**Hand-over after the visit to the state railway's wheel and brake works**

The works is tendering for six-axis industrial robot arms, each on a pedestal and with a lifting magnet. The arms sort heavy steel castings and forgings from one bin to another. Two men with a hoist do this now, and back injuries are the reason for the tender. With similar customers we plan 300 arms a year.

What they need:

- **Load:** 150 kg, rated at the magnet's face, anywhere in the reach. The parts have a flat face at least 400 mm across, with 40 mm of steel behind it.
- **Reach:** at least 2.4 m, level, from the turning axis to the wrist.
- **Sweep:** at least 300° round the pedestal.
- **Speed:** at least 95°/s on the first three axes and 145°/s on the wrist's.
- **Place:** the arm's foot stands 600 mm above the floor, level with the bin conveyors. The concrete pads are 1.0 by 1.25 m.
- **Mass:** 1,800 kg at most for arm, pedestal and magnet together.
- **Moving:** a fork truck lifts the arm off its pedestal. Its forks are up to 160 by 60 mm and open to 800 mm between centres.
- **Supply:** 400 V three-phase, 10 kW, from a cabinet beside the cell.
- **Tools:** the flange follows ISO 9409-1-125-6-M10, as they own other tools.
- **Surroundings:** indoors, 5 to 40 °C, with shot-blast dust and oil film.
- **Safety:** ISO 10218-1. If the mains or a cable fails, the arm must stay where it is and the part must not drop. Staff must be able to free a trapped person with the drives off.

Their own fitters will service it, so wearing parts should be catalogue items where possible. It should be a middle-priced machine: price weighs heavily in the scoring, but so does downtime.

We are a machine builder that buys castings and machines them. We have no gear grinder, and our tumbler takes small pieces only.

# The design

## What 150 kg at the magnet means for each joint

The magnet and its mount weigh about 35 kg, so the flange carries 185 kg. With the tool stretched out, the common centre of tool and load lies 0.61 m beyond the wrist centre. I estimate 87 kg for wrist and shafts, 215 kg for the elbow group and 250 kg for the lower arm.

- Wrist: (185 × 0.61 + 35 × 0.1) × 9.81 = 1,140 N m, with 35 kg for the hand itself.
- Elbow: (185 × 1.84 + 87 × 1.1 + 215 × 0.2) × 9.81 = 4,700 N m.
- Shoulder: (185 × 2.91 + 87 × 2.17 + 215 × 1.27 + 250 × 0.42) × 9.81 = 10,800 N m.

Each 50 mm that a part's centre lies beyond the magnet's face adds up to 74 N m to all three.

## Carrying the shoulder's 10.8 kN m

| Option | Result |
|---|---|
| Bare shoulder | needs a reducer of more than twice 4,900 N m |
| Counterweight 0.6 m behind the shoulder | 6,150 / (9.81 × 0.6) = 1,045 kg more; breaks the 1,800 kg limit |
| **Gas balancer** | chosen |

The balancer pulls with 20 kN closed and 32 kN at 270 mm of its 295 mm stroke. At 85° of forward lean it gives 31.7 kN × 0.194 m = 6,150 N m, which leaves 4,650 N m for the reducer. With the arm upright it gives only about 800 N m, but there the reducer can carry a level forearm's 4,700 N m by itself. Further back the balancer pulls the arm forward. With the arm leaning back 50° and the forearm stretched out level, the weights almost cancel about the shoulder, and the balancer's 24.2 kN × 0.202 m leaves about 4,860 N m on the reducer. That is its worst case.

## Links and reach

The shoulder stands 400 mm out from the turning axis. The lower arm is 1,075 mm long. The wrist centre lies 1,200 mm ahead of the elbow and 250 mm above it. At the forward limit, the level reach is 400 + 1,071 + 1,226 = 2,697 mm.

## Where the wrist's motors go

Two 12.5 kg motors at the wrist would add 25 × 9.81 × 1.2 = 294 N m to the elbow, taking it to about 5,000 N m against 4,900. So all three wrist motors sit above the elbow and drive through three concentric shafts. The price is more seals, bearings and mitre gears, and coupled axes that the controller must correct.

## Drives

| Axis | Static need, N m | Reducer, N m | Motor × ratio, N m | Speed at 3,000 rpm |
|---|---|---|---|---|
| 1 | none (level) | 4,500 | 35 × 184 = 6,440 | 98°/s |
| 2 | 4,860 | 4,900 | 35 × 185 = 6,475 | 97°/s |
| 3 | 4,700 | 4,900 | 35 × 185 = 6,475 | 97°/s |
| 4, 5 | 1,140 | 1,300 | 14.3 × 120 = 1,720 | 150°/s |
| 6 | 90 | 700 | 14.3 × 81 = 1,160 | 222°/s |

Axis 1 has a peak of 11,000 N m. On about 3,400 kg m² at full reach, 2,000 of it from tool and load, that gives 3.2 rad/s², or full speed in about half a second.

Cycloidal reducers carry the joints on their own angular-contact bearings. Each motor has a spring brake. On axes 2 and 3 it holds 50 × 185 = 9,250 N m, and on axes 4 and 5 it holds 20 × 120 = 2,400 N m. If the balancer loses its gas, the stretched arm's 10,800 N m overcomes the shoulder's brake, and the arm could fall.

## Cables through a turning base

A solid reducer would force the harness round the outside of a joint that turns 340°. I take a hollow one, with the motor offset beside it and a fixed tube of 90 bore through the middle. Two 25 mm hoses and five leads rise through it. About 1.2 m of harness is free to twist, so 170° is spread at roughly 140° a metre.

The magnet's lead runs in a hose that slides in a conduit above the forearm. A spring reel draws it back.

## End stops that give way

A full-speed crash on axis 1 carries 3,400 × 1.71² / 2 = 5.0 kJ. Each of the first three axes has a 45 mm steel pin that meets a cast stop. The pin yields at about 10 kN m, so 29° of bend (0.5 rad) takes up the energy. The fitter then renews one pin.

## Structure, material and process

At 300 a year, sand casting pays for its patterns, while dies would not. Castings need draft, cored rooms with openings, and raised pads, so that only faces, seats and holes are machined.

| Pieces | Material | Process |
|---|---|---|
| Base, turret, lower arm, elbow housing, wrist body, tilt housing, reducer cover | ductile iron | sand cast, milled |
| Forearm, gear cover | aluminium A356 | sand cast, milled |
| Pedestal | mild steel S235 | plates cut, walls bent, welded, top faced |
| Fork pockets | mild steel S235 | sawn tube, drilled |
| Spur gears | 42CrMo4 at 30 HRC | turned, ground on their seats, hobbed last |
| Hubs, splined sleeves, mitre shafts, pins, tool flange | 42CrMo4 | turned; splines broached or hobbed |
| Outer and middle drive tubes | steel S355 | sawn, ends ground |
| Cartridges, spacers | steel C45 | turned |
| Magnet pot | mild steel S235 | milled |
| Control box | steel DC01 | laser cut, bent |

**Lower arm.** Its waist is 228 by 153 mm with walls of about 16. At the reducer's 12,000 N m peak it bears about 20 MPa, so stiffness and castability set the walls.

**Forearm.** Aluminium saves weight that both the elbow and the shoulder would carry. The waist is 114 mm across and 17 thick.

**Spur gears.** Without a grinder we can't correct the distortion of a quench. The steel is therefore hardened before cutting, and nothing is quenched afterwards. I estimate 600 MPa on the flanks against about 640 allowed, which is too close for a guess, so a sum to ISO 6336 must settle their life. Nitriding against wear would go outside; it isn't in the model yet.

**Base.** Peak shoulder torque, balancer and overhung weight tilt the foot with about 22 kN m. With the arm straight ahead, the worst of the eight M24 bolts sees 22,000 × 0.28 / 0.371 = 17 kN; on a diagonal it sees 18 kN. Four tubes on the base take the forks at 720 mm centres, each 204 by 94 inside.

## The magnet

The pot is 330 across, with a centre pole of 130. At 1.5 T, 0.9 MPa acts on about 13,000 mm² of centre pole and a similar ring, so it holds roughly 22 kN on thick, flat steel. The parts' 40 mm carries the flux, through π × 130 × 40 = 16,300 mm². Less the part's own 1.5 kN, a friction of 0.15 leaves 3.1 kN sideways, against an estimated 2.3 kN in a stop from full speed. That is a margin of 1.3, where handling asks 2 of a grip by friction, and oil or a rough skin takes more of it: a part could slide off. Its controller has a backup battery.

## Bought parts and sealing

Motors, reducers, mitre gears, bearings, seals, circlips and plugs are bought. Lip seals close the gear rooms, and each room has a fill and a drain plug. The forearm's hollow stays dry, and a 5 mm weep hole shows a leaking seal.

## Assembly and service

1. Build the turret, its reducer and the base as one group, and bolt it to the pedestal.
2. Fit the shoulder drive, hoist on the lower arm, then pin the balancer with the arm about 5° back from upright, where it is shortest.
3. Build the elbow, forearm and shafts on a bench. Slide the wrist's splines into theirs, and hoist the whole group on.
4. Pull in the harness, fill the gear rooms, test the brakes and set the zeros.

Pilots centre the main joints, and a dowel in a slot clocks each one, so the two fits don't fight. Every joint has a pair of 6 mm gauge holes for its zero. Six buttons on the turret release the brakes one by one while a key is held and the cabinet's mode key stands at service. Fed from the mains alone they are dead in a mains failure, so a 24 V, 7 Ah backup battery in the cabinet is to feed them (step 3). All six brakes together draw 6 × 0.5 = 3 A, which it would give for over an hour.

## Check against the brief

| Target | Verdict |
|---|---|
| 150 kg | static torque to be confirmed by weighing the links and the new magnet, as on estimated masses it passes at the magnet's face by only 1% at the shoulder and 4% at the elbow; a full load centred over 25 mm beyond the face overloads the shoulder when stretched out with the arm leaning far back; the magnet's sideways grip **missed**, with a margin of 1.3 where 2 is asked, and still to be tested on rough castings (step 1) |
| Reach 2.4 m | met: 2,697 mm |
| Sweep 300° | met: 340° |
| 95 and 145°/s | met by the gearing: 97 and 150°/s; to be tested at full load and reach, where 4,700 N m × 1.66 rad/s asks 7.8 kW of a 5.5 kW motor for a moment: its supplier must show 26 N m, plus the reducer's losses, at 2,930 rpm, or the motor must grow |
| Foot at 600 mm | **missed** by the grout's thickness, as the pedestal alone is 600 mm; its walls must be shortened by that |
| Pad 1.0 by 1.25 m | met in size: 0.9 by 1.1 m; the anchors' hold, 120 mm from the pad's edge, must be worked out |
| 1,800 kg | met: 1,610 kg, to be weighed |
| Fork truck | met in size: forks at 720 mm centres, in tubes 204 by 94 inside; the arm's balance on them is to be worked out |
| 400 V, 10 kW | voltage met; power **missed** while shoulder and elbow both lift at full speed, 7.7 + 7.8 = 15.5 kW: the controller must cap it; then to be tested over a cycle |
| Tool flange | met: six M10 on 125, with an 80 pilot and a 10 dowel |
| Dust, oil, 5 to 40 °C | to be tested |
| Holds when power or a cable fails | arm: met with gas in the balancer, **missed** without it, as the shoulder's brake holds 9,250 of the 10,800 N m (step 2); part: met on mains failure only while the battery lasts, **missed** if the magnet's own lead is cut (step 1) |
| Freeing a person | met by the release buttons while the mains is up and the cable from the cabinet whole, with the arm slung first; **missed** otherwise (step 3) |
| ISO 10218-1 | not met before steps 1 to 3 are done; then to be tested |
| Catalogue wearing parts | met for bearings, seals, motors and reducers; spur gears and stop pins are ours |
| Middle price | not costed; quotes needed |
| Little downtime | not shown: the life of reducers and bearings must be worked out over the works' cycle |

Weak spots that stay open:

- The roll reducer's 1,300 N m is at the top of what its size gives. The supplier must confirm it, and also the 22 kN m of tilt on axis 1.
- With this tool the controller bars two corners of axis 5: the last 8° where the tool would meet the conduit, and the last 20° where the hose lies round the neck. The works must say whether a pick needs them.
- The stop pins are sized by hand, without the push of a live drive; that must be added, and they need a crash test.

To be done next. The model that follows has none of these yet, and all hold up its release:

1. Change to an electro-permanent magnet, which needs current only to grip and let go, and prove on oily, rough castings that it holds twice the 2.3 kN sideways. If its mass asks more than the 40 N m that the shoulder has to spare, or the elbow's 200, that joint needs a larger reducer; the lead and controller must suit its pulses.
2. Order the shoulder's motor with a brake well above 10,800 / 185 = 58 N m; it may make the motor longer, and as 12,000 / 185 = 65 N m already brings the reducer to its peak, the supplier must confirm that the reducer bears this brake's emergency stops.
3. Add the release buttons' battery to the cabinet, and a socket beside the buttons for a portable one, in case the cable is cut.

design.py (build123d, millimetres) builds the pieces and their assembly, and ends with product, the parts list, where each made piece names the folder of its shop programs. Its other words: bodies: what moves as one, the first standing still; joins: how the copies of a body hold; joints: a tree, each at 0 in the pose drawn; loops: pins that close a linkage; couples: gears, screws, belts and cables; cables: drawn only; order: each copy with the way it comes from, and how far; show: about six seconds of the product at work; stands: false if it is held, hung or bolted down; mounted: what a wall, door or bench holds; yearly: how many are made in a year; spec: the ratings, loads, sizes and flows of such a product; drives: what moves each axis; tools: tool points with their payload. Part 1 of 5:

FILE: design.py
import math
from bisect import bisect
from functools import cache
from itertools import accumulate
from typing import NamedTuple

from build123d import *


X, Y, Z = Vector(1, 0, 0), Vector(0, 1, 0), Vector(0, 0, 1)
ON_PLANE = (Align.CENTER, Align.CENTER, Align.MIN)


def polar(radius, angle):
    return radius * math.cos(math.radians(angle)), radius * math.sin(math.radians(angle))


def facing(way, x=0, y=0, z=0):
    """The plane through a point that looks along way."""
    return Plane((x, y, z), x_dir=Y if abs(way.X) > 0.5 else X, z_dir=way)


def corners(width, height):
    return [(i * width / 2, k * height / 2) for i in (1, -1) for k in (1, -1)]


class Ring(NamedTuple):
    """A ring of screws: how many, on which circle, their thread, and the angle of the first."""
    count: int
    circle: float
    thread: int
    first: float = 0

    @property
    def points(self):
        return [polar(self.circle / 2, self.first + 360 * k / self.count) for k in range(self.count)]


class Holes(NamedTuple):
    """Holes that enter a plane against its normal: drill, depth, and the thread if they are tapped; a slot is longer by its stretch, along the plane's x."""
    plane: Plane
    points: list
    drill: float
    depth: float
    thread: float = 0
    pitch: float = 0
    thread_depth: float = 0
    reamed: bool = False
    stretch: float = 0


class Round(NamedTuple):
    """A turned shape along z: where it starts, then (diameter, up to z) outside and inside; land is the outside step that a seal's lip runs on, and the end that has its cone."""
    start: float
    outside: list
    inside: list = []
    land: tuple = ()


class Groove(NamedTuple):
    diameter: float
    start: float
    end: float
    inside: bool = False


class Circlip(NamedTuple):
    """A circlip of DIN 471, or of DIN 472 for a bore: its size, the diameter and width of its groove, its thickness and its greatest radial width."""
    size: int
    root: float
    slot: float
    thickness: float
    width: float

    @property
    def inside(self):
        return self.root > self.size

    def groove(self, face, side):
        """The groove on this side of the face that the clip holds."""
        return Groove(self.root, *sorted((face, face + side * self.slot)), self.inside)


class Gear(NamedTuple):
    """Module, teeth, face width, and what is taken off each tooth's thickness."""
    module: float
    teeth: int
    width: float
    lash: float = 0.1

    @property
    def radius(self):
        return self.module * self.teeth / 2

    @property
    def tip(self):
        return self.module * (self.teeth + 2)


class Key(NamedTuple):
    """DIN 6885 A parallel key; half of its height lies in the shaft."""
    width: float
    height: float
    length: float


class Motor(NamedTuple):
    flange: float
    plate: float
    length: float
    cap: float
    pilot: float
    screws: Ring
    shaft: float
    shoulder: float
    shaft_end: float
    key: Key
    end_thread: int
    rotor: float
    stator: float
    stack: float


class Reducer(NamedTuple):
    """A cycloidal reducer along z from its carrier's face; the case is (diameter, up to z): nose, flange, spigot, rear."""
    case: list
    case_screws: Ring
    carrier: float
    length: float
    pilot: float
    carrier_screws: Ring
    ratio: float

    @property
    def front(self):
        return self.case[0][1]

    @property
    def back(self):
        return self.case[1][1]

    @property
    def flange(self):
        return self.case[1][0]

    @property
    def spigot(self):
        return self.case[2][0]


PITCH = {3: 0.5, 4: 0.7, 5: 0.8, 6: 1, 8: 1.25, 10: 1.5, 12: 1.75, 16: 2, 20: 2.5, 24: 3}
CLEARANCE = {3: 3.4, 4: 4.5, 5: 5.5, 6: 6.6, 8: 9, 10: 11, 12: 13.5, 16: 17.5, 20: 22, 24: 26}
HEAD = {4: 7, 5: 8.5, 6: 10, 8: 13, 10: 16, 12: 18, 16: 24, 20: 30}
TAP_DRILL = {3: 2.5, 4: 3.3, 5: 4.2, 6: 5, 8: 6.8, 10: 8.5, 12: 10.2, 16: 14, 20: 17.5, 24: 21}


def tapped(plane, points, thread, depth, through=False):
    pitch = PITCH[thread]
    return Holes(plane, points, TAP_DRILL[thread], depth if through else depth + 3 * pitch, thread, pitch, depth)


def plain(plane, points, thread, depth):
    return Holes(plane, points, CLEARANCE[thread], depth)


def greased(plane, points, wall):
    """Fill and drain holes for DIN 906 M8 x 1 plugs."""
    return Holes(plane, points, 7, wall, 8, 1, min(wall, 11))


def dowel_hole(plane, screws):
    """The hole that holds the dowel which clocks a ring of screws, between two of them."""
    size = 10 if screws.thread > 10 else 6
    return Holes(plane, [(screws.circle / 2, 0)], size, size, reamed=True)


def dowel_slot(plane, screws):
    """The slot that this dowel enters. It points at the pilot, so that the pilot alone centres the joint and the dowel only clocks it."""
    hole = dowel_hole(plane, screws)
    return Holes(plane, hole.points, hole.drill + DOWEL_PLAY, hole.depth + 1, stretch=DOWEL_STRETCH)


def zero_hole(way, x=0, y=0, z=0):
    """A 6 H7 gauge hole. Each joint has one in either link; a gauge with two pins enters both only at the axis's zero."""
    return Holes(Plane((x, y, z), z_dir=way), [(0, 0)], 6, 8, reamed=True)


# Axes
PEDESTAL_HEIGHT = 600
SHOULDER_X, SHOULDER_Z = 400, 690
ARM_LENGTH = 1075
FOREARM_Z, WRIST_X = 250, 1200
FLANGE_X = 250
POSE = {1: 40, 2: -5, 3: 28, 4: -30, 5: 64, 6: 25}
RANGE = {1: (-170, 170), 2: (-65, 85), 3: (-115, 70), 4: (-300, 300), 5: (-130, 130), 6: (-300, 300)}

# Fits
LEAD_IN, EDGE = 1, 0.5  # chamfers on cast and on turned pieces
SLIP = 0.04  # a spigot's play, taken off the spigot
TIGHT, SNUG = 0.02, 0.01  # press of a gear on its seat; of a bearing ring on its own
DOWEL_PLAY, DOWEL_STRETCH = 0.02, 2  # a clocking dowel's room across its slot and along it
LIGHT = 0.005  # press of a thin-section ring
SPLINE_LASH, MITRE_LASH, SPLINE_PLAY = 0.06, 0.1, 0.02  # taken off each tooth's thickness; added to a spline's gap
CAST_GAP = 5  # from a fast shaft or gear to a face that stays as cast

# Servo motors and cycloidal reducers
LARGE = Motor(180, 18, 235, 90, 114.3, Ring(4, 200, 12, 45), 35, 18, 79, Key(10, 8, 50), 12, rotor=106, stator=164, stack=130)
SMALL = Motor(130, 12, 205, 68, 110, Ring(4, 145, 8, 45), 22, 24, 65, Key(6, 6, 32), 8, rotor=74, stator=116, stack=110)
AIR_GAP, STACK_Z = 1, -26  # the stack's front; the rated torques, 35 and 14.3 N m, ask 15 kPa of the gap
CAP_LENGTH, SOCKET_LENGTH, PLUG_LENGTH = 40, 18, 50
SOCKET_THREADS = (23, 17)  # power, signal
PILOT_LENGTH = 6
REDUCER_1 = Reducer([(400, 30), (450, 120), (380, 135)], Ring(16, 424, 12, 0), 324, 135, 150, Ring(12, 280, 16, 15), 35.6)
MAIN = Reducer([(284, 35), (326, 60), (284, 78), (270, 125)], Ring(18, 305, 12, 10), 220, 125, 110, Ring(12, 170, 16, 15), 185)
REDUCER_4 = Reducer([(182, 28), (224, 50), (182, 66), (174, 80)], Ring(12, 202, 10, 15), 152, 80, 100, Ring(12, 134, 10, 15), 64)
REDUCER_5 = Reducer([(182, 40), (224, 60), (170, 78)], Ring(16, 203, 10, 11.25), 144, 78, 86, Ring(14, 120, 10, 180 / 14), 65)
REDUCER_6 = Reducer([(140, 42), (176, 62), (140, 70)], Ring(12, 158, 8, 15), 114, 62, 60, Ring(12, 100, 8, 15), 81)
MOTOR_GAP = 150  # from a main reducer's seat to its motor's face

# Gears, keys and bearings (bore, outside, width)
PINION_1, CENTRE_GEAR = Gear(2.5, 24, 34), Gear(2.5, 124, 29.5)
WRIST_PINION, SHAFT_GEAR = Gear(2.5, 41, 22), Gear(2.5, 77, 18)
CROSS_GEAR, IDLER = Gear(2, 31, 14, 0.08), Gear(2, 41, 14, 0.08)
LARGE_MITRE, SMALL_MITRE = Gear(2.5, 30, 13, MITRE_LASH), Gear(2, 24, 9, MITRE_LASH)
SPLINE_5, SPLINE_6 = Gear(1, 36, 24, SPLINE_LASH), Gear(1, 17, 23, SPLINE_LASH)
HUB_KEY, SHAFT_KEY, MITRE_KEY = Key(6, 6, 14), Key(6, 6, 22), Key(5, 5, 14)
BEARING = {"6008": (40, 68, 15), "6014": (70, 110, 20), "6203": (17, 40, 12), "6804": (20, 32, 7), "6809": (45, 58, 7), "6818": (90, 115, 13),
           "6824": (120, 150, 16), "6902": (15, 28, 7), "6904": (20, 37, 9), "6910": (50, 72, 12), "7002": (15, 32, 9), "22207": (35, 72, 28), "DU5590": (55, 90, 60)}
HUB_SEAT, CHEEK_SEAT, CENTRE_SEAT = [(BEARING[number][1] - SNUG, BEARING[number][2]) for number in ("6014", "6818", "6824")]
SEALS = {"Tube seal": (100, 120, 12), "Cheek seal": (90, 110, 10), "Forearm seal": (68, 85, 10), "Hub seal": (48, 62, 8), "Neck seal": (50, 68, 8), "Inner seal": (20, 28, 6)}
TUBE_SEAL, CHEEK_SEAL, FOREARM_SEAL = SEALS["Tube seal"], SEALS["Cheek seal"], SEALS["Forearm seal"]
SEAL_CONE, SEAL_DROP = 20, {20: 2, 48: 3.5, 50: 3.5, 68: 4}  # DIN 3760 lead-in: its angle, and how far under each land's diameter it starts
LAND_HRC, LAND_DEPTH = 56, 1  # the lands of the fast shafts are induction hardened, and then ground without a lead
CIRCLIPS = {"Circlip": Circlip(17, 16.2, 1.1, 1, 2.3), "Circlip 20": Circlip(20, 19, 1.3, 1.2, 2.6), "Circlip 48": Circlip(48, 45.5, 1.85, 1.75, 5), "Circlip 70": Circlip(70, 67, 2.65, 2.5, 6.6),
            "Bore circlip 37": Circlip(37, 39, 1.6, 1.5, 3.6), "Bore circlip 72": Circlip(72, 75, 2.65, 2.5, 6.4)}
CENTRE_HOLE = 3  # depth of a 60 degree centre hole

# Hard stops of axes 1 to 3: a steel pin stands in a bored socket, and its padded tip meets a cast lug. In a crash the pin bends at 10 kN m (125 kN at the tip)
PIN_DEPTH, PIN_BOSS, STOP_BORE = 60, 90, 45
DAMPER = Round(64, [(44, 100)], [(31, 100)])  # drawn free; it is stretched over the pin
STOP_PIN = Round(-PIN_DEPTH, [(STOP_BORE - 0.1, DAMPER.start), (DAMPER.inside[0][0] + 1, DAMPER.outside[0][1])], [(14, DAMPER.outside[0][1])])

# Pedestal
TOP_PLATE = (730, 940, 120, 40)  # depth, width, corner, thickness
TOP_SEAT, LIFTING_EYES = (800, 0.5), corners(440, 870)  # width and depth of the seat that is faced after welding
COLUMN = (600, 800, 25, 10)  # depth, width, inner bend radius, wall
FLOOR_PLATE = (900, 1100, 120, 25)
ANCHORS = corners(760, 900) + corners(760, 300)
ANCHOR_HOLE, HAND_HOLE = 28, 400
LEVELLING_SCREWS = corners(760, 600)  # they level the plate for grouting, and come out
PLATE_EDGE = 1  # chamfer on the plates' cut edges

# Base; its front is +x
FOOT = (640, 780, 60, 35)
BASE_TOP, BASE_CEILING = 250, 205
BASE_CONE = [(0, 10), (313, 10), (312, 38), (205, 185, 30), (201, 244, 6), (0, 244)]
BASE_ROOM = [(0, -10), (292, -10), (290, 25), (185, 172), (182, 212, -5), (0, 212)]
FOOT_BOLTS = corners(240, 690) + corners(560, 410)
FOOT_DOWELS, FOOT_DOWEL = [(0, 345), (0, -345)], 16
SPOT_FACE = (50, 33)  # diameter, height
JACK_HOLES = corners(336, 730)
POST = (104, 116, 122)
POST_AT, POST_ROOM = (245, 305), (64, 76, 88)
POCKET = (220, 110, 8, 120)  # forklift tube: width, height, wall, length
POCKET_AT = (245, 360)
POCKET_SCREWS = [(-25, -15), (25, -15)]
PORT_X, PORT_Z = -318, 115  # connector port
PORT, PORT_WINDOW, PORT_PLATE = (310, 205), (256, 112), (304, 156, 4)
PORT_SCREWS = corners(280, 134) + [(0, 67), (0, -67)]
CONNECTORS = [(52, 26), (52, -26)]  # power and signal
CONNECTOR_SIZES = [(112, 36, 130), (86, 36, 103)]  # cut-out and screw spacing of sizes 24 B and 16 B
CONNECTOR_SCREWS = [(x + i, y + k) for (x, y), size in zip(CONNECTORS, CONNECTOR_SIZES) for i, k in corners(size[2], 32)]
STOP_RADIUS, STOP_POST = 280, (-274, 80, 48, 306)  # the post: place, length, width, top
BULKHEAD = 14  # closes the room of the connectors and the battery board
BASE_GRIP, BASE_GROMMET = (-222, CONNECTORS[0][0], PORT_Z), (90, 25)  # where the harness is gripped in it; bore, length
EARTH_AT, EARTH_WALL = (-280, 104), PORT[1] - PORT_Z - PORT_WINDOW[1] / 2  # earth stud through the port's roof

# Turret
DECK_Z, MOTOR_1_Z, GEAR_ROOF = 484, 490, 455
TURRET_Z = BASE_TOP + REDUCER_1.back
DECK = [(0, TURRET_Z + 4), (252, TURRET_Z + 4), (248, 425, 40), (170, DECK_Z, 110), (0, DECK_Z)]
MOTOR_1_ANGLE = 78.75
MOTOR_1_AT = polar(PINION_1.radius + CENTRE_GEAR.radius, MOTOR_1_ANGLE)
PINION_1_END = LARGE.shaft_end + 3  # from the motor's face
PINION_ROOM, SCREW_ROOM = (152, PINION_1_END + CAST_GAP), (56, 105)  # diameter and depth of the rooms round the pinion and round its end washer and screw
CENTRE_GEAR_Z, CENTRE_BORE, CENTRE_SCREWS = 410, 124, Ring(6, 144, 8)
CENTRE_BEARING_Z, TUBE_SEAL_Z = 450, 467
ARM_Y = -100  # the shoulder reducer's output face
CHEEK_Y, CHEEK_RADIUS = ARM_Y + MAIN.back, 182
CHEEK = [(-215, 425, 500, -83, -57, 5), (-170, 425, 612, -84, -56, 5), (-95, 425, 688, -85, -55, 6), (30, 420, 757, -86, -54, 6), (130, 400, 802, -88, -38, 6), (230, 384, 838, -96, 2, 6), (320, 420, 862, -98, 10, 6), (410, 514, 864, -96, 8, 6)]
CHEEK_POCKET = [(140, 738, 8), (230, 738), (304, 826, 10), (230, 814, 12), (140, 780, 8)]
# A cored box joins the deck to the drum. At the peak torque of axis 1 the drum tilts 1 mrad, and the iron bears under 90 MPa
KNEE, KNEE_Y = [(148, 380), (250, 380, 40), (385, 480, 30), (400, 564, 20), (282, 570, 20), (278, 730, 16), (148, 730, 16)], (40, 150)
KNEE_ROOM, KNEE_WALL = [(169, 410), (250, 410, 20), (362, 493, 12), (370, 542, 10), (260, 548, 30), (256, 710, 10), (169, 710, 10)], 22
POCKET_FLOOR = [(130, 60), (230, 22), (400, 14), (400, 140), (130, 140)]
LUG_ANGLE, LUG_RADIUS = 4, 215  # the arm's stop pin, and opposite it the balancer's pin
PIVOT = (-60, -80, 610)  # the balancer's trunnion
PIVOT_LUG = (-197, -134, 62, 86)  # outer and inner face, radius, bore of the shoulder
PIVOT_SEAT = (BEARING["DU5590"][1] - 2 * TIGHT, BEARING["DU5590"][2])  # its two roller rows take 59 and 27 kN at full stroke
WEB_CLAMP = (-110, 50, 622)
LEAD_WAY, GROMMET = (-152, 56, 535), (56, 28)  # where the leads of motors 1 and 2 pass the web; the hole and the grommet's length
PANEL_AT, PANEL, PANEL_ROOM = (212, 154, 640), (112, 166, 2), (80, 134, 70)  # brake release panel
PANEL_SCREWS = corners(96, 150)

# Lower arm: rows are height, rear, front, outer face, inner face, fullness, parting
ARM_RADIUS, ARM_TOP_RADIUS, ARM_PARTING = 212, 136, -205
ARM_ROWS = [(s, -half, half, outer, inner, 6, ARM_PARTING) for s, half, outer, inner in (
    (-ARM_RADIUS, ARM_RADIUS, -246, -106), (40, 208, -246, -106), (120, 192, -248, -106), (210, 165, -253, -108), (330, 137, -263, -114), (470, 120, -277, -125),
    (620, 114, -292, -139), (780, 119, -307, -157), (930, 130, -317, -173), (1040, 135, -320, -176), (ARM_LENGTH + ARM_TOP_RADIUS, ARM_TOP_RADIUS, -320, -176))]
ARM_ROOM = [(s, -half, half, outer, inner, 4) for s, half, outer, inner in (
    (100, 176, -226, -130), (200, 148, -233, -128), (330, 118, -245, -131), (470, 104, -261, -141), (620, 98, -276, -155), (780, 102, -290, -174), (890, 108, -296, -188), (990, 114, -298, -196))]
ELBOW_Y = -170  # the elbow reducer's output face
WELL_WALL, CORE_WINDOW = 18, (64, -184, -252)  # diameter and place at the shoulder and at the elbow
ARM_FLOOR = 40  # under the screw heads
WELLS = ((0, ARM_Y, 320), (ARM_LENGTH, ELBOW_Y, 220))  # height, joint face, diameter
ARM_HOLES = ((265, 120, -256), (905, 92, -314))  # height, across, face
ARM_CLAMPS = ((340, -272), (750, -311))  # height, face
ELBOW_STOP_RADIUS, ELBOW_STOP_Y = 228, -158  # the stop pin of axis 3
STOP_GAP = 15  # degrees from a stop pin to the middle of its lug at the end of the range

# Elbow housing
DRUM_Y, DRUM_RADIUS = ELBOW_Y + MAIN.back, 176
CHIN = [(0, 0, 20), (88, -160, 20), (262, 15, 70), (290, 200, 20), (165, 200, 20)]
CHIN_POCKET = [(110, -104, 10), (240, 24, 30), (256, 140, 10), (140, 140, 10), (110, 90)]
CHIN_PAD = (182, 88, 22, 38, 72, -112)  # place, turn, width, length, face
MOTORS_X, GEAR_ROOM_X, GEAR_CASE_X, ELBOW_FRONT = 136, (158, 224), 240, 300
GEAR_ROOM_RADII = (103, 58)  # round the shafts' gears and round the pinions; the room is over 4 clear of all that turns in it
GEAR_CASE_RADIUS, ELBOW_TOP = 127, 458
MOTOR_Y = 67
MOTOR_RISE = math.sqrt((WRIST_PINION.radius + SHAFT_GEAR.radius) ** 2 - MOTOR_Y ** 2)
WRIST_MOTORS = {4: (-MOTOR_Y, FOREARM_Z + MOTOR_RISE), 5: (MOTOR_Y, FOREARM_Z + MOTOR_RISE), 6: (0, FOREARM_Z)}
GEAR_ROOM = [(*WRIST_MOTORS[k], GEAR_ROOM_RADII[k < 6]) for k in (6, 4, 5)]
ELBOW_STOPS = [polar(ELBOW_STOP_RADIUS, limit - 90 + way * STOP_GAP) for limit, way in zip(RANGE[3], (-1, 1))]
BOX_SCREWS = [(192 + x, 15 + y) for x, y in corners(50, 100)]

# Forearm
FOREARM_SPIGOT, FOREARM_SCREWS, FOREARM_FLANGE = 204, Ring(12, 228, 10, 15), 20
FOREARM_END = 905
FOREARM = [(92, 322), (86, 345, 40), (61, 470, 400), (57, 600), (59, 755, 70), (104, 815, 50), (112, 860, 60)]
FOREARM_ROOM = [(50, 280), (50, 319), (39, 319), (39, 334), (63, 353, -8), (43, 470), (40, 600), (41, 762, -20), (89, 828, -10), (89, 850, -6), (39, 850), (39, 867), (89, 867), (89, 915)]
FOREARM_SEALS_X = (329, 857)  # floors of the seals that close the elbow's gear room and the roll reducer's
FOREARM_BOSS = (560, 332)
FOREARM_RIB, RIB_THICKNESS = [(314, 100), (324, 100), (500, 54)], 12  # one on either side
WEEP_HOLE = (5, 840)  # diameter and place: oil that passes a seal shows at the foot of the dry hollow

# Shafts in the forearm, along its x. The tubes' ends are ground between centres and shrunk into ground sockets; nothing is welded
TUBE_SKIM, SHRINK = 0.4, 0.04  # ground off a tube's diameter; its press in the socket
GEAR_5_X, GEAR_4_X, GEAR_5_BORE, GEAR_BORE = 164, 190, 48, 85
# Each shaft is located by one bearing at its rear, whose two rings are held both ways; its front bearing and its spline slide.
LOCATING_4, LOCATING_5, LOCATING_6 = [(x, x + BEARING[number][2]) for x, number in ((290, "6014"), (215, "6910"), (238, "6904"))]
HUB_5 = Round(158, [(GEAR_5_BORE + TIGHT, 183), (49.9, 213), (50 + SNUG, LOCATING_5[1]), (56, 231), (48, 320)],
              [(37.9, 233), (37 - LIGHT, LOCATING_6[1]), (33, 251), (28, 257), (24, 260), (40 - TUBE_SKIM - SHRINK, 320)], land=(4, 1))
HUB_4 = Round(GEAR_4_X, [(GEAR_BORE + TIGHT, 208), (94, 213), (86, 236), (78, LOCATING_4[0]), (70 + SNUG, 318), (68, 385)],
              [(72.9, 207), (72 - SNUG, LOCATING_5[1]), (67, 232), (62, 241), (52, 325), (55 - TUBE_SKIM - SHRINK, 385)], land=(5, 1))
HUB_SEAL_X, INNER_SEAL_X = HUB_4.inside[3][1], HUB_5.inside[3][1]  # floors of their seats
HUB_SPACER = Round(GEAR_5_X + SHAFT_GEAR.width, [(56, LOCATING_5[0])], [(50.1, LOCATING_5[0])])  # from the middle shaft's gear to its bearing
CLIPS = {  # circlip, the face that it holds, and its side of that face
    "outer hub": ("Circlip 70", LOCATING_4[1], 1), "outer hub's bore": ("Bore circlip 72", LOCATING_5[0], -1),
    "middle hub": ("Circlip 48", GEAR_5_X, -1), "middle hub's bore": ("Bore circlip 37", LOCATING_6[0], -1),
    "inner shaft, rear": ("Circlip 20", LOCATING_6[0], -1), "inner shaft, front": ("Circlip 20", LOCATING_6[1], 1), "idler pin": ("Circlip", 125, 1)}
GROOVES = {name: CIRCLIPS[clip].groove(face, side) for name, (clip, face, side) in CLIPS.items()}
TUBE_4, TUBE_5, SHAFT_6 = Round(325, [(55, 900)], [(45, 900)]), Round(260, [(40, 950)], [(31, 950)]), Round(MOTORS_X + SMALL.shaft_end + 1, [(20, 1010)])
TUBE_SEAT, STEADY_X = 62, 885  # length of a ground end; the inner shaft's bearing in the middle tube, which puts its whirl at 5,700 rpm
COUPLING_END = LOCATING_6[0] - CIRCLIPS["Circlip 20"].thickness  # its nose stops on the shaft's circlip
COUPLING = Round(170, [(36, 232), (26, COUPLING_END)], [(SMALL.shaft + 0.02, SHAFT_6.start), (20.03, COUPLING_END)])
SPLINE_SLEEVE_5 = Round(903, [(49, 954), (45 + LIGHT, 961), (44.5, 1040)], [(40 - TUBE_SKIM - SHRINK, 950), (38.8, 1010), (34, 1040)])
SPLINE_SLEEVE_6 = Round(980, [(27, 1041)], [(20 - 0.03, 1010), (19.6, 1016), (15, 1041)])

# Wrist body, from the wrist centre
WRIST_REAR = FOREARM_END + REDUCER_4.back - WRIST_X
WRIST_FLANGE, NECK_RADIUS = (168, 22), 56
HEAD_RADIUS, HEAD_Y = 72, 64
NECK_PAD = (-152, 62, 48, 16)  # place, face, length, width
ZERO_LUG = (26, 18, 94)  # width, length, top
ROLL_SCALE, SCALE_TICKS = (48, 10, 0.5), (9, 3, 6)  # length, width, sheet; count, degrees apart, length
NECK_BORE, NECK_SEAT = 80, 85
MITRE_ROOM = (88, 46)  # diameter and length of the room round the neck's large mitre gear

# Wrist gearing
MITRE_BACK = {LARGE_MITRE: 62, SMALL_MITRE: 43}
MITRE_BORE = {LARGE_MITRE: 38, SMALL_MITRE: 14}
SHIM = 0.5  # behind each mitre gear; chosen in steps of 0.05 to set the backlash
NECK_CARTRIDGE = Round(-234, [(98, -229), (NECK_BORE - SLIP, -162), (79, -62)], [(70, -140), (68 - SNUG, -110), (62, -77), (68 - SNUG, -62)])
NECK_SCREWS = Ring(6, 90, 4)
SEAT_SHORT = 0.5  # a seat ends inside its bearing, so that the shim lies on the inner ring alone
MITRE_SHAFT_5 = Round(-188, [(SPLINE_5.tip, -146), (50, -128), (46, -125), (40 + SNUG, -MITRE_BACK[LARGE_MITRE] - SEAT_SHORT), (38 + TIGHT, -43)], [(28.5, -139), (28 + SNUG, -123), (24, -50), (28 + SNUG, -43)], land=(1, -1))
MITRE_SHAFT_6 = Round(-182, [(SPLINE_6.tip, -147), (20, -132), (18, -130), (15 + SNUG, -MITRE_BACK[SMALL_MITRE] - SEAT_SHORT), (14 + TIGHT, -20)], land=(1, -1))
# Each spacer is ground to the land between its bearings' outer rings: the gear's press and its end screw bear through the inner rings on the shaft's shoulder, and the balls keep their play
NECK_SPACER_5, NECK_SPACER_6 = [Round(steps[1][1], [(outside, steps[2][1])], [(bore, steps[2][1])]) for steps, outside, bore in ((NECK_CARTRIDGE.inside, 46, 40.2), (MITRE_SHAFT_5.inside, 19, 15.5))]
RUN_OUT_5, RUN_OUT_6 = Groove(33, MITRE_SHAFT_5.start + SPLINE_5.width, -146), Groove(14, MITRE_SHAFT_6.start + SPLINE_6.width, -147)
CROSS_X, CROSS_BORE, CROSS_GEAR_Y = 124, 54, 112
CROSS_SHAFT = Round(20, [(14 + TIGHT, 44), (15 + SNUG, 104), (19, 106), (30, CROSS_GEAR_Y), (CROSS_GEAR.tip, CROSS_GEAR_Y + CROSS_GEAR.width)])
CROSS_SEATS = [(32 - SNUG, 52), (28, 95), (32 - SNUG, 104)]
BEARING_SPACER = Round(CROSS_SEATS[0][1], [(19, CROSS_SEATS[1][1])], [(15.2, CROSS_SEATS[1][1])])  # ground to its sleeve's land, so that the end screw gives the matched bearings their preload
FORK_Y, FAR_Y = 68, 98
TRUNNION = Round(43, [(CROSS_BORE - SLIP, HEAD_Y), (90 - SNUG, 104)], CROSS_SEATS)  # it slides in the cheek's bearing, which floats: the bend reducer's two main bearings locate axis 5
CROSS_CARTRIDGE = Round(43, [(CROSS_BORE - SLIP, FAR_Y), (90, 104)], CROSS_SEATS)
TRUNNION_SCREWS, CARTRIDGE_SCREWS = Ring(6, 78, 6, 30), Ring(4, 78, 6, 45)
IDLER_AT = (CROSS_X / 2, math.sqrt((CROSS_GEAR.radius + IDLER.radius) ** 2 - (CROSS_X / 2) ** 2))
IDLER_PIN = Round(80, [(16.04, FAR_Y), (22, 113), (17 - LIGHT, 128)])
IDLER_BLANK = Round(CROSS_GEAR_Y, [(IDLER.tip, CROSS_GEAR_Y + IDLER.width)], [(36, 113), (40 - SNUG, CROSS_GEAR_Y + IDLER.width)])

# Tilt housing and its covers
NEAR_Y = -HEAD_Y - REDUCER_5.front
BRIDGE, BRIDGE_Y = (88, 164, 46), (-99, 91)  # half height, front, corner; its sides
SEAT_6_X = 170
CHEEK_LOBES = [(0, 0, 52), (*IDLER_AT, 47), (CROSS_X, 0, 47)]  # the gear room; the cheek is wider by its rim
CHEEK_RIM, COVER_WALL, COVER_FLANGE, GEAR_COVER_Y = 21, 6, 7, 135
COVER_SPOT = (10, 1.5)  # diameter and depth of the spot faces under the gear cover's screws
COVER_SCREWS = [polar(66, 105), polar(66, 180), polar(66, 255), (62, -63), (CROSS_X + 44, -42), (CROSS_X + 44, 42), (62, 98)]
COVER_FACE, COVER_SEAT, COVER_SPIGOT = -NEAR_Y + 20, 136, 20
COVER_DOME, COVER_PLUG = 92, (-72, 14)
COVER_RIB = (54, 20, 163)  # from the boss toward the plug: length, width, top
REDUCER_COVER = [(23, 160, 3), (22, 170, 3), (0, 170), (0, 152), (82, 152, -3)]
TOOL_FLANGE = Round(SEAT_6_X + REDUCER_6.back, [(160, FLANGE_X)], [(REDUCER_6.pilot, 239), (40, 244), (80, FLANGE_X)])  # ISO 9409-1-125-6-M10
TOOL_SCREWS, DOWEL = Ring(6, 125, 10, 30), (62.5, 0)

# Magnet tool
ADAPTER = Round(FLANGE_X - 5, [(80 - SLIP, FLANGE_X), (156, 274)])
ADAPTER_FACE = ADAPTER.outside[-1][1]
YOKE, YOKE_NECK, YOKE_NOSE = 80, 410, 30  # square section, where it narrows, radius of its end
YOKE_SCREWS = corners(40, 40)
SWIVEL_X, SWIVEL_TILT, TONGUE, SLOT_X = 520, 28, 30, 430
TAIL = 48  # to the second screw, which locks the tilt
STEM = (66, 50, 100, 16)  # from the swivel to the magnet, width, foot length, foot thickness
STEM_SCREWS = corners(26, 70)
TONGUE_SLOT = TONGUE + 0.05
MAGNET, POT_CHAMFER = (330, 30), 3
COIL = (130, 294, 15)  # inside, outside, depth
POT_STEPS = [(280, 8), (190, 19.5)]  # diameter and height of the back's steps, which keep the centre pole's 13,300 mm2 of iron all the way to the rim
POT_HUB = POT_STEPS[-1][1]
COIL_LEAD = (0, 118)
SENSOR = (56, 80, 28, 372)  # length, width, height, place
SENSOR_SCREWS, SENSOR_SOCKET = [(0, 30), (0, -30)], (-28, 14)

# Control box and conduit above the forearm
BOX = (340, 150, 140, 1.5)  # length, width, height, sheet
BOX_AT, BOX_BEND, BOX_LIP = (290, 15), 2, (300, 24)
HOOD_SCREWS = [(-120, 15), (120, 15)]
CARRIER_PLATE, CONTROLLER_FOOT = 8, 2
WALL_GLANDS = [(-32, 38), (-32, 88)]
CONDUIT = (45, 2, 350, 1005, 50)  # diameter, wall, from and to x, y
CONDUIT_BORE, CONDUIT_Z = CONDUIT[0] - 2 * CONDUIT[1], ELBOW_TOP - CONDUIT[0] / 2 - 4
CONDUIT_CLAMPS, CONDUIT_SPAN = (364, 444), 62
STAY = (210, 58, 3)  # the gusset from the box's front to the conduit: length, height, sheet
STAY_FLANGE, STAY_SCREWS = (26, 18), [(28, 16.5), (48, 16.5)]  # width and lower edge; height and place across

# The wrist's hose slides in the conduit, and a spring reel under the box draws it back by its lead. From the conduit's mouth to the clamp on the tool 910 lie out as drawn,
# and the slider's stroke gives 590 more; wrapped round neck and yoke, with axes 4 and 6 at their ends, the hose needs 1,410 of these 1,500
REEL, REEL_DRUM = (100, 52), 36  # diameter and height; radius that the lead lies on
REEL_AT, REEL_NECK, REEL_SPAN = (294, CONDUIT[4] - REEL_DRUM), (20, 20), 120  # the neck, with the slip ring's fixed end, stands up into the box
GROMMET_SHANK, GROMMET_RIM, SLIDER_LENGTH = 18, 3, 30

# Harness
SLEEVE, HOSE, WRAP = 56, 25, 42  # two hoses lie side by side in the sleeve; round the turret each has a wrap of its own
WRIST_HOSE, WRIST_SPAN, GUIDE_PAD = 22, 54, (62, 44, 147)  # the hose over the wrist; the screws of its guide and clamp
POWER_LEAD, SIGNAL_LEAD, THIN_LEAD, MAGNET_LEAD, TOOL_LEAD = 14, 9, 6, 10, 8
HOSES_IN_BUNDLE = [(0, -15), (0, 15)]
TURRET_LEADS = [  # diameter, place in the bundle, place in the web: power and signal of motors 1 and 2, and the brake board
    (POWER_LEAD, (-22, -14), (-8, 12)), (SIGNAL_LEAD, (-21, 17), (10, 10)), (POWER_LEAD, (22, -14), (-10, -10)), (SIGNAL_LEAD, (21, 17), (10, -6)), (SIGNAL_LEAD, (31, 5), (2, -18))]
TUBE_MOUTH = (84, 104, 12, 16)  # bore, rim, its height, length in the tube
BASE_LOOP = [(70, 185, 50, X), (165, 92, 52, -Y), (90, 0, 95, (-1, 0, 0.5))]  # with it 1.2 m lie free between the grips: 140 degrees of twist a metre at the ends of axis 1
GLAND_THREAD = 15
SPLITTER = (56, 96, 70)  # across, high, long

# Boards: width, height, stand-off
BOARD, BOARD_CORNER = 1.6, 3
BATTERY_BOARD, BATTERY_BOARD_AT = (84, 84, 8), (-76, 0)
BRAKE_BOARD = (72, 104, 20)
BRAKE_BOARD_AT, BRAKE_GLAND, BRAKE_KEY = (0, 12), (-16, -54), (16, -54)
BUTTONS = [(x, y) for y in (30, 4, -22) for x in (-16, 16)]
BATTERY_PLUG, BRAKE_PLUG, KEY_PLUG = (24, 0), (0, 6), (16, 44)
CELL_X, CELL_PEGS = -18, [(6, 23.24), (-6, -23.24)]  # holder for an AA cell
GASKET = 2


def outline(points, plane=Plane.XY):
    """A sketch through points (x, y); a third number rounds that corner, or bevels it if negative."""
    with BuildSketch(plane) as sketch:
        Polygon(*[p[:2] for p in points], align=None)
        for x, y, radius in (p for p in points if len(p) > 2):
            (fillet if radius > 0 else chamfer)(sketch.vertices().sort_by_distance((x, y, 0))[0], abs(radius))
    return sketch.sketch


def spin(points, plane=Plane.XY, mode=Mode.ADD):
    """Revolves points (radius, height) about the plane's normal."""
    revolve(outline(points, Plane(plane.origin, plane.x_dir, -plane.y_dir)), Axis(plane.origin, plane.z_dir), mode=mode)


def rod(plane, diameter, start, end, mode=Mode.ADD):
    spin([(0, start), (diameter / 2, start), (diameter / 2, end), (0, end)], plane, mode)


def boss(plane, diameter, height, mode=Mode.ADD):
    """A cast boss with draft, whose top is the plane."""
    spin([(0, 0), (diameter / 2, 0), (diameter / 2 + height / 25, -height), (0, -height)], plane, mode)


def pad(plane, width, height, corner, depth, taper=2, mode=Mode.ADD):
    """A cast pad with draft, whose top is the plane."""
    with BuildSketch(plane) as sketch:
        RectangleRounded(width, height, corner)
    extrude(sketch.sketch, amount=-depth, taper=-taper, mode=mode)


def seat(plane, diameter, depth, stock=0):
    """A bored seat with a lead-in; stock is what the casting keeps for it."""
    r, lead = diameter / 2 - stock, 0 if stock else LEAD_IN
    mouth = [(r + lead + 6, 6), (r, -lead)] if lead else [(r, 6)]
    spin([(0, 6), *mouth, (r, stock - depth), (0, stock - depth)], plane, Mode.SUBTRACT)


def drill(*groups):
    for holes in groups:
        if holes.stretch:
            with BuildSketch(holes.plane) as slots, Locations(*holes.points):
                SlotCenterToCenter(holes.stretch, holes.drill)
            extrude(slots.sketch, amount=-holes.depth, mode=Mode.SUBTRACT)
            continue
        with Locations(holes.plane), Locations(*holes.points):
            for diameter, depth in ((holes.drill, holes.depth), (holes.thread, holes.thread_depth)):
                if diameter:
                    with Locations((0, 0, -depth)):
                        Cylinder(diameter / 2, depth + 4, align=ON_PLANE, mode=Mode.SUBTRACT)


def contour(start, steps, outward=1, land=()):
    """Points (radius, z) along turned steps, each outer corner chamfered and a seal's land led in by its cone; outward is -1 in a bore."""
    points = []
    for k, (diameter, end) in enumerate(steps):
        r, low = diameter / 2, steps[k - 1][1] if k else start
        for other, z, way in ((k - 1, low, 1), (k + 1, end, -1)):
            proud = not 0 <= other < len(steps) or outward * (r - steps[other][0] / 2) > 0
            edge, angle = (SEAL_DROP[diameter] / 2, SEAL_CONE) if land == (k, -way) else (EDGE, 45)
            edge = edge if not 0 <= other < len(steps) else min(edge, abs(r - steps[other][0] / 2))
            points += [(r - outward * edge, z), (r, round(z + way * edge / math.tan(math.radians(angle)), 4))][::way] if proud else [(r, z)]
    return [p for p, before in zip(points, [None, *points]) if before is None or math.dist(p, before) > 1e-6]


def turned(shape, plane=Plane.XY):
    end = shape.outside[-1][1]
    bore = contour(shape.start, shape.inside, -1) if shape.inside else [(0, shape.start)]
    if not shape.inside or shape.inside[-1][1] < end:
        bore = [*bore[:-2], (shape.inside[-1][0] / 2, shape.inside[-1][1]), (0, shape.inside[-1][1])] if shape.inside else bore
        bore.append((0, end))
    spin(contour(shape.start, shape.outside, land=shape.land) + bore[::-1], plane)


def lobes(circles, grow=0, plane=Plane.XY):
    """The belt round circles (x, y, radius), which stand clockwise."""
    circles = [(Vector(x, y), r + grow) for x, y, r in circles]
    runs = []
    for (a, ra), (b, rb) in zip(circles, circles[1:] + circles[:1]):
        normal = (b - a).normalized().rotate(Axis.Z, math.degrees(math.acos((ra - rb) / (b - a).length)))
        runs.append((a + normal * ra, b + normal * rb))
    with BuildSketch(plane) as sketch:
        with BuildLine():
            for (a, b), (_, c) in zip(runs[::-1], runs[-2::-1] + runs[-1:]):
                Line(b, a)
                TangentArc(a, c, tangent=a - b)
        make_face()
    return sketch.sketch


def section(x, y0, y1, z0, z1, n, mid, slope):
    """A link's outline across its length, of fullness n; both halves lean in from mid by slope, the draft."""
    y, half, edges = (y0 + y1) / 2, (y1 - y0) / 2, []
    for high in (z1 - mid, z0 - mid):
        lean = min(slope * abs(high), 0.6 * half)
        turns = [k * math.pi / 400 for k in range(401)]
        rise = [abs(math.sin(t)) ** (2 / n) if 0 < k < 400 else 0 for k, t in enumerate(turns)]
        fine = [Vector(x, y + (half - lean * r) * math.copysign(abs(math.cos(t)) ** (2 / n), math.cos(t)), mid + high * r) for t, r in zip(turns, rise)]
        run = [0, *accumulate((b - a).length for a, b in zip(fine, fine[1:]))]
        spots = [(bisect(run, s := run[-1] * k / 16) - 1, s) for k in range(1, 16)]
        points = [fine[0], *(fine[i] + (fine[i + 1] - fine[i]) * ((s - run[i]) / (run[i + 1] - run[i])) for i, s in spots), fine[-1]]
        ways = [Vector(0, -lean, way * high).normalized() * (run[-1] / 16) for way in (1, -1)]
        edges.append(Edge.make_spline(points, ways, parameters=list(range(17)), scale=False))
    return Wire(edges)


def barrel(row, depth):
    """Rows that close a link's end round its joint's axis."""
    x, y0, y1, z0, z1, n, mid = row
    shares = [(f, 1 - (1 - f) ** 4 * 1.3) for f in (0.12, 0.2, 0.3, 0.4, 0.5, 0.6, 0.7, 0.8, 0.87, 0.93, 0.97, 0.99, 1)]
    return [(x + depth * (1 - math.sqrt(1 - f * f)), y0 * f, y1 * f, mid + (z0 - mid) * g, mid + (z1 - mid) * g, n, mid) for f, g in shares]


def even(rows):
    """Rows at even steps, on curves that pass through the given ones and never overshoot them."""
    steps = [math.hypot(b[0] - a[0], max(abs(v - u) for u, v in zip(a[1:5], b[1:5]))) for a, b in zip(rows, rows[1:])]
    rates = [[(v - u) / h for u, v in zip(a, b)] for a, b, h in zip(rows, rows[1:], steps)]
    slopes = [rates[0], *([2 * p * q / (p + q) if p * q > 0 else 0 for p, q in zip(a, b)] for a, b in zip(rates, rates[1:])), rates[-1]]
    out, count = [], min(max(round(sum(steps) / 35), 20), 48)
    for i in range(count):
        s, k = i * sum(steps) / (count - 1), 0
        while k < len(steps) - 1 and s > steps[k]:
            s, k = s - steps[k], k + 1
        t, h = s / steps[k], steps[k]
        out.append([(1 + 2 * t) * (1 - t) ** 2 * a + t * (1 - t) ** 2 * h * p + t * t * (3 - 2 * t) * b + t * t * (t - 1) * h * q for a, b, p, q in zip(rows[k], rows[k + 1], slopes[k], slopes[k + 1])])
    return out


def lofted(rows, plane, ends=None, draft=2):
    """A smooth solid along the plane's x through rows (x, y0, y1, z0, z1, fullness, parting); ends are the radii of its two barrels."""
    rows = [(*r[:6], r[6] if len(r) > 6 else (r[3] + r[4]) / 2) for r in rows]
    if ends:
        rows = barrel(rows[0], ends[0]) + rows[1:-1] + barrel(rows[-1], -ends[1])[::-1]
    rows = even(rows)
    near = [(rows[max(k - 1, 0)], rows[min(k + 1, len(rows) - 1)]) for k in range(len(rows))]
    steep = [min(math.hypot(1, max(abs(b[1] - a[1]), abs(b[2] - a[2])) / (b[0] - a[0])), 4) for a, b in near]
    return Solid.make_loft([plane * section(*r, math.tan(math.radians(draft)) * s) for r, s in zip(rows, steep)])


# ---------------------------------------------------------------- castings

BASE_PORT = facing(-X, PORT_X, 0, PORT_Z)
POST_SCREWS = [(i * (POCKET_AT[0] + x), k * (POCKET_AT[1] + y)) for i in (1, -1) for k in (1, -1) for x, y in POCKET_SCREWS]
BASE_HOLES = {
    "jack": tapped(facing(Z, z=FOOT[3]), JACK_HOLES, 8, FOOT[3], through=True),
    "leak": Holes(facing(Z, z=BASE_TOP), Ring(4, 200, 6).points, 6.6, BASE_TOP - BASE_ROOM[-1][1]),
    "carrier": plain(facing(Z, z=BASE_TOP), REDUCER_1.carrier_screws.points, 16, BASE_TOP - BASE_CEILING),
    "pockets": tapped(facing(Z, z=POST[2]), POST_SCREWS, 12, 24),
    "port": tapped(BASE_PORT, PORT_SCREWS, 6, 13),
    "earth": plain(facing(Z, z=PORT[1]), [EARTH_AT], 8, EARTH_WALL),
    "foot dowels": Holes(facing(Z, z=FOOT[3]), FOOT_DOWELS, FOOT_DOWEL + 0.03, FOOT[3], reamed=True),
    "dowel": dowel_slot(facing(Z, z=BASE_TOP), REDUCER_1.carrier_screws),
    "zero 1": zero_hole(-X, STOP_POST[0] - STOP_POST[1] / 2 - 1, 0, STOP_POST[3] - 20),
}


def make_base(stock=0):
    depth, width, corner, thick = FOOT
    with BuildPart() as base:
        with BuildSketch(Plane.XY.offset(-stock)):
            RectangleRounded(depth + stock / 14, width + stock / 14, corner + stock / 28)
        extrude(amount=thick + stock, taper=2)
        fillet(base.edges().group_by(Axis.Z)[-1], 6)
        spin(BASE_CONE)
        boss(facing(Z, z=BASE_TOP + stock), 340 - stock / 12.5, 10 + stock)
        for x, y in corners(2 * POST_AT[0], 2 * POST_AT[1]):
            pad(facing(Z, x, y, POST[2] + stock), POST[0] - stock / 14, POST[1] - stock / 14, 16 - stock / 28, POST[2] - 20 + stock)
        housing = [(k * PORT[0] / 2, PORT[1], 8) for k in (1, -1)] + [(k * (PORT[0] / 2 + 4), 10) for k in (-1, 1)]
        extrude(outline(housing, Plane.YZ), amount=-PORT_X, dir=-X)  # connector housing
        pad(facing(Z, STOP_POST[0], 0, STOP_POST[3]), *STOP_POST[1:3], 12, STOP_POST[3] - PORT[1] + 10, 1.5)  # stop of axis 1
        spin(BASE_ROOM, mode=Mode.SUBTRACT)
        for x, y in corners(2 * POST_AT[0], 2 * POST_AT[1]):
            pad(facing(Z, x, y, POST_ROOM[2]), *POST_ROOM[:2], 14, POST_ROOM[2] + 6, 2, Mode.SUBTRACT)
        pad(facing(X, BASE_GRIP[0] + BULKHEAD, 0, PORT_Z), *[size + 2 * BULKHEAD for size in PORT_WINDOW], 14 + BULKHEAD, 90, 0)
        pad(BASE_PORT.offset(5), *PORT_WINDOW, 14, BASE_GRIP[0] - PORT_X + 5, 0, Mode.SUBTRACT)
        rod(facing(X, *BASE_GRIP), BASE_GROMMET[0] + 2 * BULKHEAD, 0, BASE_GROMMET[1])
        rod(facing(X, *BASE_GRIP), BASE_GROMMET[0], 0, 2 * BASE_GROMMET[1], Mode.SUBTRACT)
        spin([(121, BASE_CEILING - stock), (159, BASE_CEILING - stock), (159, BASE_CEILING + 12), (121, BASE_CEILING + 12)])  # seat of the carrier's screws
        seat(facing(Z, z=BASE_TOP), REDUCER_1.pilot, 60, stock)
        if not stock:
            with Locations(*[(x, y, SPOT_FACE[1]) for x, y in FOOT_BOLTS]):
                Cylinder(SPOT_FACE[0] / 2, 5, align=ON_PLANE, mode=Mode.SUBTRACT)
                Hole(CLEARANCE[24] / 2, depth=thick)
            drill(*BASE_HOLES.values())
    return base.part


def main_seat(x, y, z):
    """The planes of a main reducer's seat and of its motor's."""
    return facing(-Y, x, y, z), facing(Y, x, y + MOTOR_GAP, z)


def main_holes(near, far):
    return {"grease": greased(far.offset(-6), [(0, 120), (0, -120)], 29), "case": tapped(near, MAIN.case_screws.points, 12, 23), "motor": tapped(far, LARGE.screws.points, 12, 20)}


def main_drum(near, far, radius, stock):
    """The drum round a main reducer, with the pads for its flange and for its motor."""
    spin([(0, -5), (radius - 4, -5, -4), (radius, near.origin.Y), (radius - 3, 6 - MOTOR_GAP, 24), (0, 6 - MOTOR_GAP)], near)
    rod(near, MAIN.flange + 4, -12, stock)
    pad(far.offset(stock), LARGE.flange + 4, LARGE.flange + 4, 20, 12 + stock, 0)


def stop_lugs(near, stops):
    for x, z in stops:
        extrude(lobes([(x, z, 30), (0.6 * x, 0.6 * z, 48)], plane=near.offset(-5)), amount=44, dir=Y)


def pin_thread(face):
    """The thread in the floor of a pin's socket."""
    return tapped(face.offset(-PIN_DEPTH), [(0, 0)], 12, 25)


def main_room(near, far, stock):
    spin([(0, 5), (139, 5), (138, 35 - MOTOR_GAP, -6), (0, 35 - MOTOR_GAP)], near, Mode.SUBTRACT)
    seat(near, MAIN.spigot, 20, stock)
    seat(far, LARGE.pilot, 45, stock)


SHOULDER_SEAT, SHOULDER_MOTOR = main_seat(SHOULDER_X, CHEEK_Y, SHOULDER_Z)
TURRET_FOOT, MOTOR_1_SEAT, DECK_TOP = facing(-Z, z=TURRET_Z), facing(Z, *MOTOR_1_AT, MOTOR_1_Z), facing(Z, z=DECK_Z)
GEAR_CEILING, TURRET_STOP = facing(-Z, z=CENTRE_BEARING_Z), facing(-Z, STOP_RADIUS, 0, TURRET_Z)
TUBE_SEAL_DEPTH = TUBE_SEAL_Z + TUBE_SEAL[2] - CENTRE_BEARING_Z
PIVOT_FACE = facing(-Y, PIVOT[0], PIVOT_LUG[0], PIVOT[2])
PANEL_FACE, WEB_FACE = facing(Y, *PANEL_AT), facing(-Y, *WEB_CLAMP)
SHOULDER_STOPS = [polar(LUG_RADIUS, LUG_ANGLE - RANGE[2][0] + STOP_GAP), polar(LUG_RADIUS, LUG_ANGLE - RANGE[2][1] - STOP_GAP)]
CLAMP_SPAN = 92
ZERO_2 = (X - Z).normalized()
TURRET_HOLES = {
    **main_holes(SHOULDER_SEAT, SHOULDER_MOTOR),
    "deck grease": greased(DECK_TOP, [polar(135, -60), polar(135, 200)], DECK_Z - GEAR_ROOF),
    "case 1": tapped(TURRET_FOOT, REDUCER_1.case_screws.points, 12, 23),
    "stop": pin_thread(TURRET_STOP),
    "motor 1": tapped(MOTOR_1_SEAT, LARGE.screws.points, 12, 20),
    "zero 1": zero_hole(-X, -DECK[1][0], 0, TURRET_Z + 16),
    "zero 2": zero_hole(ZERO_2, *(Vector(SHOULDER_X, -20, SHOULDER_Z) + ZERO_2 * (CHEEK_RADIUS - 1))),
    "panel": tapped(PANEL_FACE, PANEL_SCREWS, 5, 11),
    "clamp": tapped(WEB_FACE, [(0, CLAMP_SPAN / 2), (0, -CLAMP_SPAN / 2)], 6, 13),
}

@cache
def turret_web():
    with BuildPart() as pockets:
        for pocket in (CHEEK_POCKET, KNEE_ROOM):
            extrude(outline(pocket, Plane.XZ), amount=KNEE_Y[1] - KNEE_WALL, dir=Y)
        extrude(outline(POCKET_FLOOR), amount=900, dir=Z, mode=Mode.INTERSECT)
    with BuildPart() as knee:
        extrude(outline(KNEE, facing(-Y, y=KNEE_Y[0])), amount=KNEE_Y[1] - KNEE_Y[0], dir=Y)
        fillet(knee.edges().group_by(Axis.Y)[-1], 8)
    return lofted(CHEEK, Plane.XZ) + knee.part - pockets.part


def stop_ear(plane=Plane.XY):
    with BuildSketch(plane) as ear, Locations((STOP_RADIUS - 30, 0)):  # ear for the stop of axis 1
        SlotCenterToCenter(60, PIN_BOSS)
    return ear.sketch


def make_turret(stock=0):
    outer, inner, radius, bore = PIVOT_LUG
    with BuildPart() as turret:
        spin(DECK)
        rod(TURRET_FOOT, REDUCER_1.flange + 6, -10, stock)
        add(turret_web())
        main_drum(SHOULDER_SEAT, SHOULDER_MOTOR, CHEEK_RADIUS, stock)
        extrude(stop_ear(TURRET_FOOT.offset(stock)), amount=-PIN_DEPTH - 38 - stock)
        stop_lugs(SHOULDER_SEAT, SHOULDER_STOPS)
        pad(MOTOR_1_SEAT.offset(stock), LARGE.flange - 4, LARGE.flange - 4, 20, MOTOR_1_Z - TURRET_Z - 8 + stock, 0)
        with BuildSketch(PIVOT_FACE.offset(-3)) as lug:
            add(lobes([(0, 0, radius), (30, -150, 40), (-30, -150, 40)]))
        extrude(amount=outer - inner + 3)
        rod(PIVOT_FACE, 2 * radius - 8, -6, stock)
        pad(PANEL_FACE, PANEL[0] + 4, PANEL[1] + 4, 10, 14, 0)
        pad(WEB_FACE, 30, CLAMP_SPAN + 22, 10, 28, 0)
        spin([(0, TURRET_Z - 6), (187, TURRET_Z - 6), (186, 404, -3), (216, 408, -4), (208, 434), (165, GEAR_ROOF), (0, GEAR_ROOF)], mode=Mode.SUBTRACT)  # gear room
        spin([(0, -30), (PINION_ROOM[0] / 2, -30, -6), (PINION_ROOM[0] / 2, -PINION_ROOM[1], -6), (0, -PINION_ROOM[1])], MOTOR_1_SEAT, Mode.SUBTRACT)
        spin([(0, -PINION_ROOM[1]), (SCREW_ROOM[0] / 2, -PINION_ROOM[1]), (SCREW_ROOM[0] / 2, -SCREW_ROOM[1], -3), (0, -SCREW_ROOM[1])], MOTOR_1_SEAT, Mode.SUBTRACT)
        seat(TURRET_FOOT, REDUCER_1.spigot, 16, stock)
        seat(MOTOR_1_SEAT, LARGE.pilot, 10, stock)
        rod(MOTOR_1_SEAT, 90, -32, 0, Mode.SUBTRACT)
        rod(GEAR_CEILING, CENTRE_SEAT[0] + 26, -10, 0)  # boss of the centre gear's bearing
        rod(DECK_TOP, 108, -40, 5, Mode.SUBTRACT)
        seat(GEAR_CEILING, *CENTRE_SEAT, stock)
        seat(TURRET_STOP, STOP_BORE, PIN_DEPTH, stock)
        seat(GEAR_CEILING.offset(-CENTRE_SEAT[1]), TUBE_SEAL[1], TUBE_SEAL_DEPTH - CENTRE_SEAT[1], stock)
        main_room(SHOULDER_SEAT, SHOULDER_MOTOR, stock)
        seat(PIVOT_FACE, bore, inner - outer + 2 + stock, stock)
        pad(PANEL_FACE.offset(2), *PANEL_ROOM[:2], 8, PANEL_ROOM[2] + 2, 0, Mode.SUBTRACT)
        rod(facing(Y, *LEAD_WAY), GROMMET[0], -16, 44, Mode.SUBTRACT)
        if not stock:
            seat(PIVOT_FACE, *PIVOT_SEAT)
            drill(*TURRET_HOLES.values())
    return turret.part


PIN_FACE = facing(Y, -polar(LUG_RADIUS, LUG_ANGLE)[0], ARM_Y, -polar(LUG_RADIUS, LUG_ANGLE)[1])
SHOULDER_STOP, ELBOW_STOP = facing(Y, -PIN_FACE.origin.X, ARM_Y, -PIN_FACE.origin.Z), facing(Y, 0, ELBOW_STOP_Y, ARM_LENGTH - ELBOW_STOP_RADIUS)
PIN_BORE, PIN_LOCK = 50, (30, 10, 20)  # a set screw in a groove locks the balancer's pin: depth, thread, length
ARM_SOCKETS = {"balancer pin": (PIN_FACE, PIN_BORE), "shoulder stop": (SHOULDER_STOP, STOP_BORE), "elbow stop": (ELBOW_STOP, STOP_BORE)}
JOINT_FACES = [facing(Y, 0, y, z) for z, y, _ in WELLS]
WELL_FLOORS = [facing(-Y, 0, y - ARM_FLOOR, z) for z, y, _ in WELLS]
CLAMP_FACES = [facing(-Y, 0, y, z) for z, y in ARM_CLAMPS]
